Hand-over after my visit to the screening lab.

They grow cells and read them from below with microscopes and fluorescence readers. They need a single-use 96-well cell culture microplate with clear well floors: 2,000,000 a year, under €1.50 each, sterile and bagged. Cells must attach.

**Fits their equipment**
- ANSI/SLAS footprint 127.76 x 85.48 mm ±0.25, corners R3.18; height 14.35 ±0.25.
- Wells at 9 mm pitch, A1 14.38 and 11.24 mm from the edges. Column 1 end recognisable.
- Short flange 2.41 ±0.38 mm high, ledge at least 1.27; interruptions allowed.
- Robot jaws 18 mm wide grip mid-long-side, up to 6 mm above the bench, with 20 N.
- Loose lids: the top 6.5 mm must measure 122.5 to 124.5 by 80.5 to 82.3.
- Objectives: nothing below the floors within the central 111 x 75 mm; floor underside 3 to 4 mm above the bench.

**Use**
- Floors at most 0.25 mm thick, clear from 360 nm. Under 1% of a well's signal may show in its neighbour.
- At least 30 mm² of floor a well. Washing at 300 µl must leave 2 mm of bare wall.
- A 50 µl drop landing between wells must not reach another well. Adhesive foil must seal the mouths.
- Stacks of 20 filled plates, each sliding at most 1.5 mm side to side on the one below, floors untouched.
- Spun at 800 g with 200 µl a well, standing on the outer edge only.
- At most 50 g empty.
- A week at 37 °C in humid air; shipping up to 50 °C. Media, buffers, brief 70% ethanol or dilute bleach.

We are a medical plastics firm with a toolroom, clean room, injection presses, thermoforming, ultrasonic and laser welding, and pad printing. Our suppliers cover resins, glass, film, adhesives, machined parts, packaging, surface treatment and sterilisation.

The designer's answer:

**What the brief loads and limits**

The spin is the hard case. At the mass limit it puts (50 + 96 × 0.2) g × 800 × 9.81 m/s² = 543 N on a plate held only at its outer edge. Gripping takes 20 N. A stack of 20 is lighter still. The optics ask for a very thin floor, and the price leaves room for few operations.

**1. A thin floor that needs no glue**

A floor moulded in clear plastic would have to fill 0.25 mm over at least 37 mm from a long edge to the middle, a flow ratio near 150. That will not fill reliably. Glass is flat and clear, but it needs an adhesive that the medium touches, and it costs more. Film welded on afterwards adds a station and 96 seams to control.

I lay a clear polystyrene film in the mould and inject the frame onto it. Both are polystyrene, so they fuse. The price aim decides this: one moulding operation makes the walls, the joint and the seals.

The film is 0.19 mm thick, 110 x 74 mm, with R1 corners. The fused land is 9 − 6.58 = 2.42 mm wide between bores and 2.21 mm outside the outer wells.

**2. Bores sized by the wash**

The well floor lies 3.5 mm above the bench and the rim at 14.4, so a well is 10.9 mm deep. A 6.2 mm floor would give 30 mm², but with 1° of draft it holds only about 282 µl up to 2 mm below the rim. I use 6.58 mm at the floor and 6.96 at the mouth. That gives 34 mm² and 392 µl, and at 300 µl it leaves about 2.5 mm of wall above a level surface. Plasma-treated walls draw the liquid's edge up, at a contact angle of 55° by about 3.44/2 × (1 − sin 55°)/cos 55° = 0.5 mm. That leaves 2.46 − 0.54 = 1.92 mm bare, just under the 2 mm asked; at 65° it is about 2.1 mm.

**3. Webbed tubes, not a drilled block**

A solid block with 96 bores is simple, but it is 5.8 mm thick diagonally between mouths, which sinks and cools slowly. Filling the 77 gaps between wells would add about 25 mm² × 8.5 mm × 77 × 1.05 mg/mm³ = 17 g, and break the mass limit.

So each well is a tube, 8.2 mm outside at the rim, with a moat between every four. The tube wall is 0.62 mm at the rim and about 0.87 just above the moat floor. Each inner moat holds roughly 25 × 8.5 = 210 µl, enough for the stray drop. A 1.2 mm closing plate joins the tubes' feet and gives the film its land.

Carbon black in the polystyrene stops light in the walls; a white wall this thin would let some through.

**4. Carrying the spin out to the flange**

- Webs 1.3 mm thick join the tubes into a deep grid. They stop 1.2 mm below the rims.
- Ties 0.7 mm thick join the outer tubes to the deck and inner wall. Webs and ties are blended R0.45.
- The border is a double wall, 1.2 mm each, open underneath. Filled solid above floor level it would weigh about 10 g more and pass 50 g.
- Twenty cross ribs, 0.8 mm at the top, tie the two walls together: seven on each long side, three on each end.

The flange stands outside the well field, so the load tries to spread the double wall and pulls on the ribs' lower edges. Their roots are rounded R0.45 and their feet sweep R1.4 into the outer wall, because sharp corners would start cracks there.

The film itself sees 0.2 g × 800 × 9.81 m/s² / 34 mm² = 0.046 MPa. At a thin 0.17 mm, its clamped edge reaches 0.75 × 0.046 × (3.29/0.17)² = 13 MPa, against about 40 MPa for polystyrene.

**5. An edge for stackers, jaws, lids and the next plate**

A flange tall enough for the jaws all round would break the stacker's ledge height. I keep the flange at 2.5 mm and raise one pad, 21 mm long and 6.5 high, in the middle of each long side. A rib backs each pad. Even with all 20 N in the middle of one 8.9 mm bay, the 1.5 mm wall sees 20 × 8.9/8 = 22 N·mm over 5.3 × 1.5²/6 = 2.0 mm³, or 11 MPa.

The body tapers to 123.8 x 81.6 mm at the top, for the lid. Two 6 mm chamfers mark the column 1 end and can key a matching lid.

Underneath, the flange drops over the plate below until a step 1.3 mm up rests on that plate's rim. Play is 0.42 to 0.46 mm a side, and the film stays 2.0 mm above the rims below.

**6. Gates that miss the film**

The film covers the middle of the underside and the ejectors take the deck, so the melt enters the flange's foot. One gate at the middle of each long side would leave wells 62 mm away in plan. Four gates, at x = ±18 mm, bring this down to 49 mm. Each sits at a rib, in a recess 0.1 mm deep, so its mark cannot rock the plate.

**Making**

- Frame: medical polystyrene with carbon black, injection moulded onto the film in a hardened hot-runner tool. It asks for a straight pull: 1° draft on bores and outside, 0.5° on tubes, webs and ribs. Moats are cored from above, the border from below.
- Well pins press on the film to keep melt off the windows. They are sprung to take up its thickness tolerance.
- Ejectors: 18 on the deck, mostly over ribs, and 77 in the moats.
- Bought: film blanks, die-cut and interleaved by a converter; oxygen plasma treatment for cell attachment; bagging and electron-beam sterilisation.

**Assembly**

1. Blow dust off a film blank with ionised air.
2. Lay it in the pocket of the fixed mould half, where vacuum holds it.
3. Close the mould and inject the frame.
4. Draw the well pins back, then eject the plate in one piece.
5. Inspect and leak-test.
6. Send out for plasma treatment, bagging and sterilisation.

**Check against the brief**

| Target | Verdict |
|---|---|
| Footprint, corners, height | Met: 127.76 x 85.48, R3.18, 14.4 mm |
| Grid and A1; column 1 end | Met: 9 mm; 14.38 and 11.24; chamfers |
| Flange and ledge | Met: 2.5 mm high; 1.39 mm flat after the edge radius |
| Jaws, 20 N | Met: pad flat to 6.2 mm; 11 MPa |
| Lid | Met: 123.8 to 124.0 by 81.6 to 81.8 over the top 6.5 mm |
| Objective room | Met: film underside at 3.31 mm, nothing lower within 111 x 75 |
| Floor thickness | Met: 0.19 mm |
| Clear from 360 nm; under 1% to a neighbour | To be tested; the shared film can carry a little light sideways |
| Floor area | Met: 34 mm² |
| 300 µl wash | Not shown: 1.9 to 2.1 mm bare once the liquid's edge has climbed; to be measured in treated wells with the lab's wash buffer, and the bores widened if it falls short |
| Stray drop | Missed between neighbouring mouths: a 50 µl drop is (6 × 50/π)^(1/3) = 4.6 mm wide, so on the 2 mm there it touches both rims and reaches both wells. Over the moats, which have room for it, to be tested. Even a round well of just 30 mm² leaves only 2.8 mm, so I ask the buyer: is it enough if the moats catch drops that land between four wells? |
| Foil | To be tested; well rims and border rim lie in one plane |
| Stack of 20 | Met: at most 0.92 mm of slide side to side between one plate and the next, film 2.0 mm clear |
| 800 g, 200 µl | To be tested; rib edges estimated at 25 MPa |
| 50 g | Met: 42 g |
| 37 °C, 50 °C, liquids | Met by polystyrene, which softens near 90 °C; ethanol and bleach only briefly |
| Sterile, cells attach | To be tested on treated plates |
| €1.50 | Not costed; served by the single moulding operation, polystyrene throughout and no glue |
| 2,000,000 a year | Open: round the clock, a plate is due every 365 × 24 × 3600/2,000,000 = 15.8 s; cycle time and number of cavities must be worked out, and the cost with them |

**Trade-offs I accept**

- The ribs and thin ties set the spin limit. At 1000 g with 340 µl a well, the rib edges are estimated near 39 MPa, with almost no margin. A plate that breaks there spills culture in the centrifuge, so print on the bag must limit spins on the flange to 800 g with 200 µl a well; the model doesn't include this print yet. Faster or fuller spins need a flat pad 3.3 mm high under the film.
- The film has no protective lip, because a lip against its edge would stand in the objectives' room. It can be scratched.
- The tool is complex, with 96 sprung pins that draw back before ejection.
- The plate cannot be autoclaved and bears no strong solvents.

The model that follows allows 800 g on the flange. It stays unreleased until filled plates have survived that spin and the table's other open points are settled, and until the buyer has said yes to the question on stray drops.

design.py (build123d, millimetres) builds the pieces and their assembly, and ends with product, the parts list, where each made piece names the folder of its shop programs. Its other words: bodies: what moves as one, the first standing still; joins: how the copies of a body hold; order: each copy with the way it comes from, and how far; carries: the load of its use; yearly: how many are made in a year; spec: the ratings, loads, sizes and flows of such a product.

FILE: design.py
"""Black 96-well microplate: a frame of chimney wells, moulded onto a clear film."""
from math import radians, tan

from build123d import *


# Base: ANSI/SLAS 1 footprint, ANSI/SLAS 3 short flange with a pad on each long side
FOOT_L, FOOT_W, FOOT_R = 127.76, 85.48, 3.18
FLANGE_H = 2.5
PAD_L, PAD_H = 21, 6.5  # gripper pads

# Body: ANSI/SLAS 2 height; it takes a standard loose lid
HEIGHT = 14.4
BODY_L, BODY_W, BODY_R = 124.3, 82.1, 1.8  # at bench level, before draft
KEY = 6  # chamfers at A1 and H1
RIM_W, RIM_H = 0.8, 0.6
DECK_Z = HEIGHT - RIM_H
WINDOW_L, WINDOW_W, WINDOW_R = 109.6, 73.6, 0.8
DRAFT, RIB_DRAFT, SLOPE = 1, 0.5, 20
EDGE_R = 0.3

# Wells: ANSI/SLAS 4 grid, centred, so that A1 lies 14.38 and 11.24 from the edges
COLUMNS, ROWS, PITCH = 12, 8, 9
MOUTH_D, TUBE_D = 6.96, 8.2
FLOOR_D, DEPTH = 6.58, 10.9
FLOOR_Z = HEIGHT - DEPTH
WEB_T, TIE_T = 1.3, 0.7  # at deck level: webs from tube to tube, ties from tube to deck
WEB_R = 0.45  # blends them into the tubes and the inner wall, against cracks in a centrifuge
WEB_DROP = 1.2  # how far the webs stop below the rims
MOAT_CHAMFER = 0.3  # at the feet of tubes, webs and inner wall
FIELD_L, FIELD_W = (COLUMNS - 1) * PITCH, (ROWS - 1) * PITCH  # over the outer wells' centres

# Marks on the deck, and on the floors of the moats between the tubes
MARK_DEPTH = 0.1
EJECTOR_PITCH, SIDE_EJECTORS = 2 * PITCH, 5
SIDE_EJECTOR_D, SIDE_EJECTOR_Y, CORNER_EJECTOR_X = 2.5, 38.3, 52.5
END_EJECTOR_D, END_DECK_X = 3, 57.8
MOAT_EJECTOR_D = 3
PANEL_L, PANEL_W = 28, 4.5

# Underside: nothing hangs below the film within the 111 x 75 that an SBS plate keeps free
WALL = 1.2  # outer and inner wall, ledges, deck and the closing plate between the wells' feet
FLANGE_WALL = 1.5  # leaves 0.4 a side over the body of the next plate in a stack
STEP_Z = FLANGE_H - WALL  # rests on the rim of the next plate in a stack
RIB_T = 0.8  # cross ribs in the hollow border
SIDE_RIBS, END_RIBS = (-4, -3, -2, 0, 2, 3, 4), (-2, 0, 2)  # in well pitches from the middle
RIB_R, RIB_FOOT_R = 0.45, 1.4  # blend their roots and feet into the walls, against cracks in a centrifuge
GATE_X, GATE_Y = EJECTOR_PITCH, (FOOT_W - FLANGE_WALL) / 2  # four gates in the flange's foot, each at a rib
GATE_RECESS_L, GATE_RECESS_H = 4, 0.1  # keeps a valve gate's mark off the standing face
PLATE_Z = FLOOR_Z + WALL
CEILING_Z = DECK_Z - WALL

# Film: polystyrene like the frame, so that the two fuse round every well
FILM_T = 0.19  # about a cover glass
FILM_L, FILM_W, FILM_R = 110, 74, 1
FILM_Z = FLOOR_Z - FILM_T


def body_outline(inset=0, radius=BODY_R):
    """Plan of the body, with its two keyed corners."""
    with BuildSketch() as plan:
        Rectangle(BODY_L, BODY_W)
        chamfer(plan.vertices().group_by(Axis.X)[0], KEY)
        fillet(plan.vertices(), radius)
        if inset:
            offset(amount=-inset)
    return plan.sketch


def tube_radius(z):
    return TUBE_D / 2 + (HEIGHT - z) * tan(radians(RIB_DRAFT))


def well_places():
    return GridLocations(PITCH, PITCH, COLUMNS, ROWS)


def moat_places():
    return GridLocations(PITCH, PITCH, COLUMNS - 1, ROWS - 1)


def gate_places():
    return GridLocations(2 * GATE_X, 2 * GATE_Y, 2, 2)


def deck_ejectors():
    with BuildSketch() as marks:
        with GridLocations(EJECTOR_PITCH, 2 * SIDE_EJECTOR_Y, SIDE_EJECTORS, 2):
            Circle(SIDE_EJECTOR_D / 2)
        with GridLocations(2 * CORNER_EJECTOR_X, 2 * SIDE_EJECTOR_Y, 2, 2):
            Circle(SIDE_EJECTOR_D / 2)
        with GridLocations(2 * END_DECK_X, 2 * EJECTOR_PITCH, 2, 2):
            Circle(END_EJECTOR_D / 2)
    return marks.sketch


def moat_ejectors():
    """One between every four wells."""
    with BuildSketch() as marks, moat_places():
        Circle(MOAT_EJECTOR_D / 2)
    return marks.sketch


def border_pockets():
    """The hollow border and pads, parted by the inner wall and the cross ribs."""
    with BuildPart() as pockets:
        with BuildSketch():
            Rectangle(PAD_L - 2 * WALL, FOOT_W - 2 * FLANGE_WALL)
        extrude(amount=PAD_H - WALL, taper=DRAFT)
        fillet(pockets.edges().group_by(Axis.Z)[-1], WALL / 2)
        extrude(body_outline(WALL), amount=CEILING_Z, taper=DRAFT)
        with BuildSketch(Plane.XY.offset(DECK_Z)):
            RectangleRounded(WINDOW_L + 2 * WALL, WINDOW_W + 2 * WALL, WINDOW_R + WALL)
        extrude(amount=-DECK_Z, taper=RIB_DRAFT, mode=Mode.SUBTRACT)
        roots = []
        for plane, ribs in ((Plane.XZ, SIDE_RIBS), (Plane.YZ, END_RIBS)):
            with BuildSketch(plane), Locations([(rib * PITCH, CEILING_Z / 2) for rib in ribs]):
                Trapezoid(RIB_T, CEILING_Z, 90 - RIB_DRAFT, rotation=180)
            extrude(amount=FOOT_L / 2, both=True, mode=Mode.SUBTRACT)
            roots += pockets.edges(Select.NEW).filter_by(Axis.Z, tolerance=2 * DRAFT)
        fillet(roots, RIB_R)
        fillet(pockets.edges().group_by(Axis.Z)[-1], EDGE_R)
    return pockets.part


def underside():
    """The room under the frame: stacking recess, hollow border and gate recesses."""
    with BuildPart() as room:
        # Up to the well floors; its rounded edge sweeps the feet of the cross ribs into the outer wall
        extrude(body_outline(WALL, radius=WALL + 2 * RIB_FOOT_R), amount=FLOOR_Z, taper=DRAFT)
        fillet(room.edges().group_by(Axis.Z)[-1], RIB_FOOT_R)
        with BuildPart() as recess:
            with BuildSketch():
                RectangleRounded(FOOT_L - 2 * FLANGE_WALL, FOOT_W - 2 * FLANGE_WALL, FOOT_R - FLANGE_WALL)
            extrude(amount=STEP_Z, taper=DRAFT)
            fillet(recess.edges().group_by(Axis.Z)[-1], EDGE_R)
        add(border_pockets())

        with BuildSketch(), gate_places():
            Rectangle(GATE_RECESS_L, 2 * FLANGE_WALL)
        extrude(amount=GATE_RECESS_H, taper=SLOPE)
    return room.part


def moat(outline):
    with BuildPart() as gap:
        extrude(outline, amount=PLATE_Z - DECK_Z)
        draft(gap.faces().sort_by(Axis.Z)[1:-1], Plane.XY.offset(DECK_Z), -RIB_DRAFT)
        fillet(gap.edges().filter_by_position(Axis.Z, PLATE_Z + WALL, CEILING_Z), WEB_R)
        chamfer(gap.edges().group_by(Axis.Z)[0], MOAT_CHAMFER)
    return gap.part


def moats():
    """The gaps between tubes, webs and inner wall, from the deck down to the closing plate."""
    with BuildSketch(Plane.XY.offset(DECK_Z)) as plan:
        RectangleRounded(WINDOW_L, WINDOW_W, WINDOW_R)
        for thickness, length, width in ((TIE_T, WINDOW_L, WINDOW_W), (WEB_T, FIELD_L, FIELD_W)):
            with GridLocations(PITCH, 0, COLUMNS, 1):
                Rectangle(thickness, width, mode=Mode.SUBTRACT)
            with GridLocations(0, PITCH, 1, ROWS):
                Rectangle(length, thickness, mode=Mode.SUBTRACT)
        with well_places():
            Circle(tube_radius(DECK_Z), mode=Mode.SUBTRACT)
    corners, sides, inner = plan.sketch.faces().group_by(SortBy.AREA, tol_digits=2)
    middle = moat(inner.sort_by_distance((0, 0, DECK_Z))[0])
    return [place * middle for place in moat_places()] + [moat(outline) for outline in corners + sides]


def make_frame():
    with BuildPart() as frame:
        # Flange, gripper pads and body
        with BuildSketch():
            RectangleRounded(FOOT_L, FOOT_W, FOOT_R)
        extrude(amount=FLANGE_H, taper=DRAFT)
        fillet(frame.edges().group_by(Axis.Z)[-1], EDGE_R)
        with BuildSketch():
            Rectangle(PAD_L, FOOT_W)
        extrude(amount=PAD_H, taper=DRAFT)
        fillet(frame.edges().group_by(Axis.Z)[-1], EDGE_R)
        extrude(body_outline(), amount=HEIGHT, taper=DRAFT)
        fillet(frame.edges().group_by(Axis.Z)[-1], EDGE_R)
        add(underside(), mode=Mode.SUBTRACT)

        # Deck inside a low rim, with its ejector marks and the blank name panel
        with BuildSketch(Plane.XY.offset(HEIGHT)):
            add(body_outline(RIM_W + HEIGHT * tan(radians(DRAFT))))
        extrude(amount=-RIM_H, taper=SLOPE, mode=Mode.SUBTRACT)
        with BuildSketch(Plane.XY.offset(DECK_Z)):
            add(deck_ejectors())
            with Locations((END_DECK_X, 0)):
                Rectangle(PANEL_W, PANEL_L)
        extrude(amount=-MARK_DEPTH, mode=Mode.SUBTRACT)

        # Moats, which leave the tubes, the ties and the lower webs standing
        with BuildSketch(Plane.XY.offset(DECK_Z)):
            Rectangle(FIELD_L + 2 * WEB_T, FIELD_W + 2 * WEB_T)
        extrude(amount=HEIGHT - WEB_DROP - DECK_Z, mode=Mode.SUBTRACT)
        add(moats(), mode=Mode.SUBTRACT)
        with BuildSketch(Plane.XY.offset(PLATE_Z)):
            add(moat_ejectors())
        extrude(amount=-MARK_DEPTH, mode=Mode.SUBTRACT)

        # Chimney wells, open right through: the film is their floor
        with Locations((0, 0, HEIGHT - WEB_DROP / 2)), well_places():
            Cone(tube_radius(HEIGHT - WEB_DROP), TUBE_D / 2, WEB_DROP)
        with Locations((0, 0, FLOOR_Z + DEPTH / 2)), well_places():
            Cone(FLOOR_D / 2, MOUTH_D / 2, DEPTH, mode=Mode.SUBTRACT)
    return frame.part


def make_bottom_film():
    with BuildPart() as film:
        with BuildSketch():
            RectangleRounded(FILM_L, FILM_W, FILM_R)
        extrude(amount=FILM_T)
    return film.part


if __name__ == "__main__":
    assembly = Compound(children=[
        Location((0, 0, 0)) * make_frame(),  # Frame-1
        Location((0, 0, FILM_Z)) * make_bottom_film(),  # Bottom film-1
    ])

GRAMS = 42
WEIGHT = round(GRAMS * 9.81e-3, 2)
GRIP = 20  # newtons, the firmest squeeze of a robot's jaws
ON_PAD = [0, -FOOT_W / 2, (FLANGE_H + PAD_H) / 2]

# A contractor does these to every moulded plate, so that cells attach and the wells are sterile
BOUGHT_IN = [
    {"service": "tissue-culture treatment", "by": "oxygen plasma in the open wells", "water_contact_angle": [55, 65]},
    {"service": "sterilisation", "by": "electron beam, after sealing in bags of ten", "assurance_level": 1e-3},
]

product = {
    "name": "96-well cell culture microplate, black with clear film bottom",
    "yearly": 2000000,
    "pieces": {
        "Frame": {"folder": "frame", "material": "PS medical", "finish": "black plastic"},
        # A film converter supplies clean, interleaved blanks, as the shop's dies take no polystyrene
        "Bottom film": {"bought": f"optical polystyrene film {FILM_T}, die-cut to {FILM_L} x {FILM_W}",
                        "material": "PS medical", "finish": "clear", "grams": 1.6},
    },
    "bodies": {"plate": ["Frame-1", "Bottom film-1"]},
    "joins": [["Frame-1", "Bottom film-1", "overmould"]],
    "order": [
        {"put": ["Bottom film-1"]},
        {"put": ["Frame-1"], "from": [0, 0, 1], "travel": 10},
    ],
    "carries": [{"on": ["Frame-1"], "newtons": 20}],  # a stack of about 25 filled plates
    "spec": {
        "size": [FOOT_L, FOOT_W, HEIGHT],
        "grams": GRAMS,
        "mates": [["Frame-1", "SBS plate"], ["Frame-1", "SBS top"], ["Frame-1", "wells 96"]],
        "wetted": ["Frame-1", "Bottom film-1"],
        "meets": ["water", "ethanol", "bleach"],  # the last two only diluted and briefly
        "range_c": [-20, 60],
        "rcf": 800,  # standing on its flange, with 200 microlitres a well; faster only on a flat pad under the film
        "bought_in": BOUGHT_IN,
        "loads": [
            {"on": "Frame-1", "newtons": GRIP, "way": [0, 1, 0], "at": ON_PAD},
            {"on": "Frame-1", "newtons": 100, "way": [0, 0, -1], "at": [0, 0, HEIGHT]},  # foil pressed on by hand
        ],
        "acts": [
            {"act": "lift", "mate": "bench", "from": 0, "to": 30, "grip": "Frame-1", "at": ON_PAD,
             "by": ["weight"], "curve": [[0, 0], [0.2, WEIGHT], [30, WEIGHT]], "source": "worked"},
            {"act": "plate lid", "mate": "SBS lid", "from": 0, "to": 10, "hold": "Frame-1", "at": [0, 0, HEIGHT],
             "by": ["weight of the lid"], "curve": [[0, 0], [0.2, 0.2], [10, 0.2]], "source": "worked"},
            {"act": "lower tips into a column", "mate": "tip 200", "from": 0, "to": DEPTH - 1, "hold": "Frame-1",
             "at": [-(COLUMNS - 1) * PITCH / 2, (ROWS - 1) * PITCH / 2, HEIGHT],
             "by": ["nothing: the tips stop above the film"], "curve": [[0, 0], [DEPTH - 1, 0]], "source": "worked"},
            {"act": "plate grip", "mate": "gripper", "from": 0, "to": 2, "grip": "Frame-1", "at": ON_PAD,
             "by": ["the jaws' padding on the gripper pads"], "curve": [[0, 0], [1.8, 0], [2, GRIP]],
             "source": "usual squeeze; travel guessed"},
            {"act": "plate in nest", "mate": "SBS nest", "from": 0, "to": 5, "grip": "Frame-1", "at": ON_PAD,
             "by": ["friction of the nest's spring on the flange"],
             "curve": [[0, -WEIGHT], [2.5, -WEIGHT], [3.5, 4], [4, 2], [5, 2]], "source": "guessed, in the usual range"},
            {"act": "seal peel", "mate": "sealing foil", "from": 0, "to": 124, "hold": "Frame-1",
             "at": [-BODY_L / 2, 0, HEIGHT], "by": ["adhesive"],
             "curve": [[0, 0], [2, 12], [8, 6], [120, 6], [122, 12], [124, 0]], "source": "guessed, in the usual range"},
        ],
    },
}
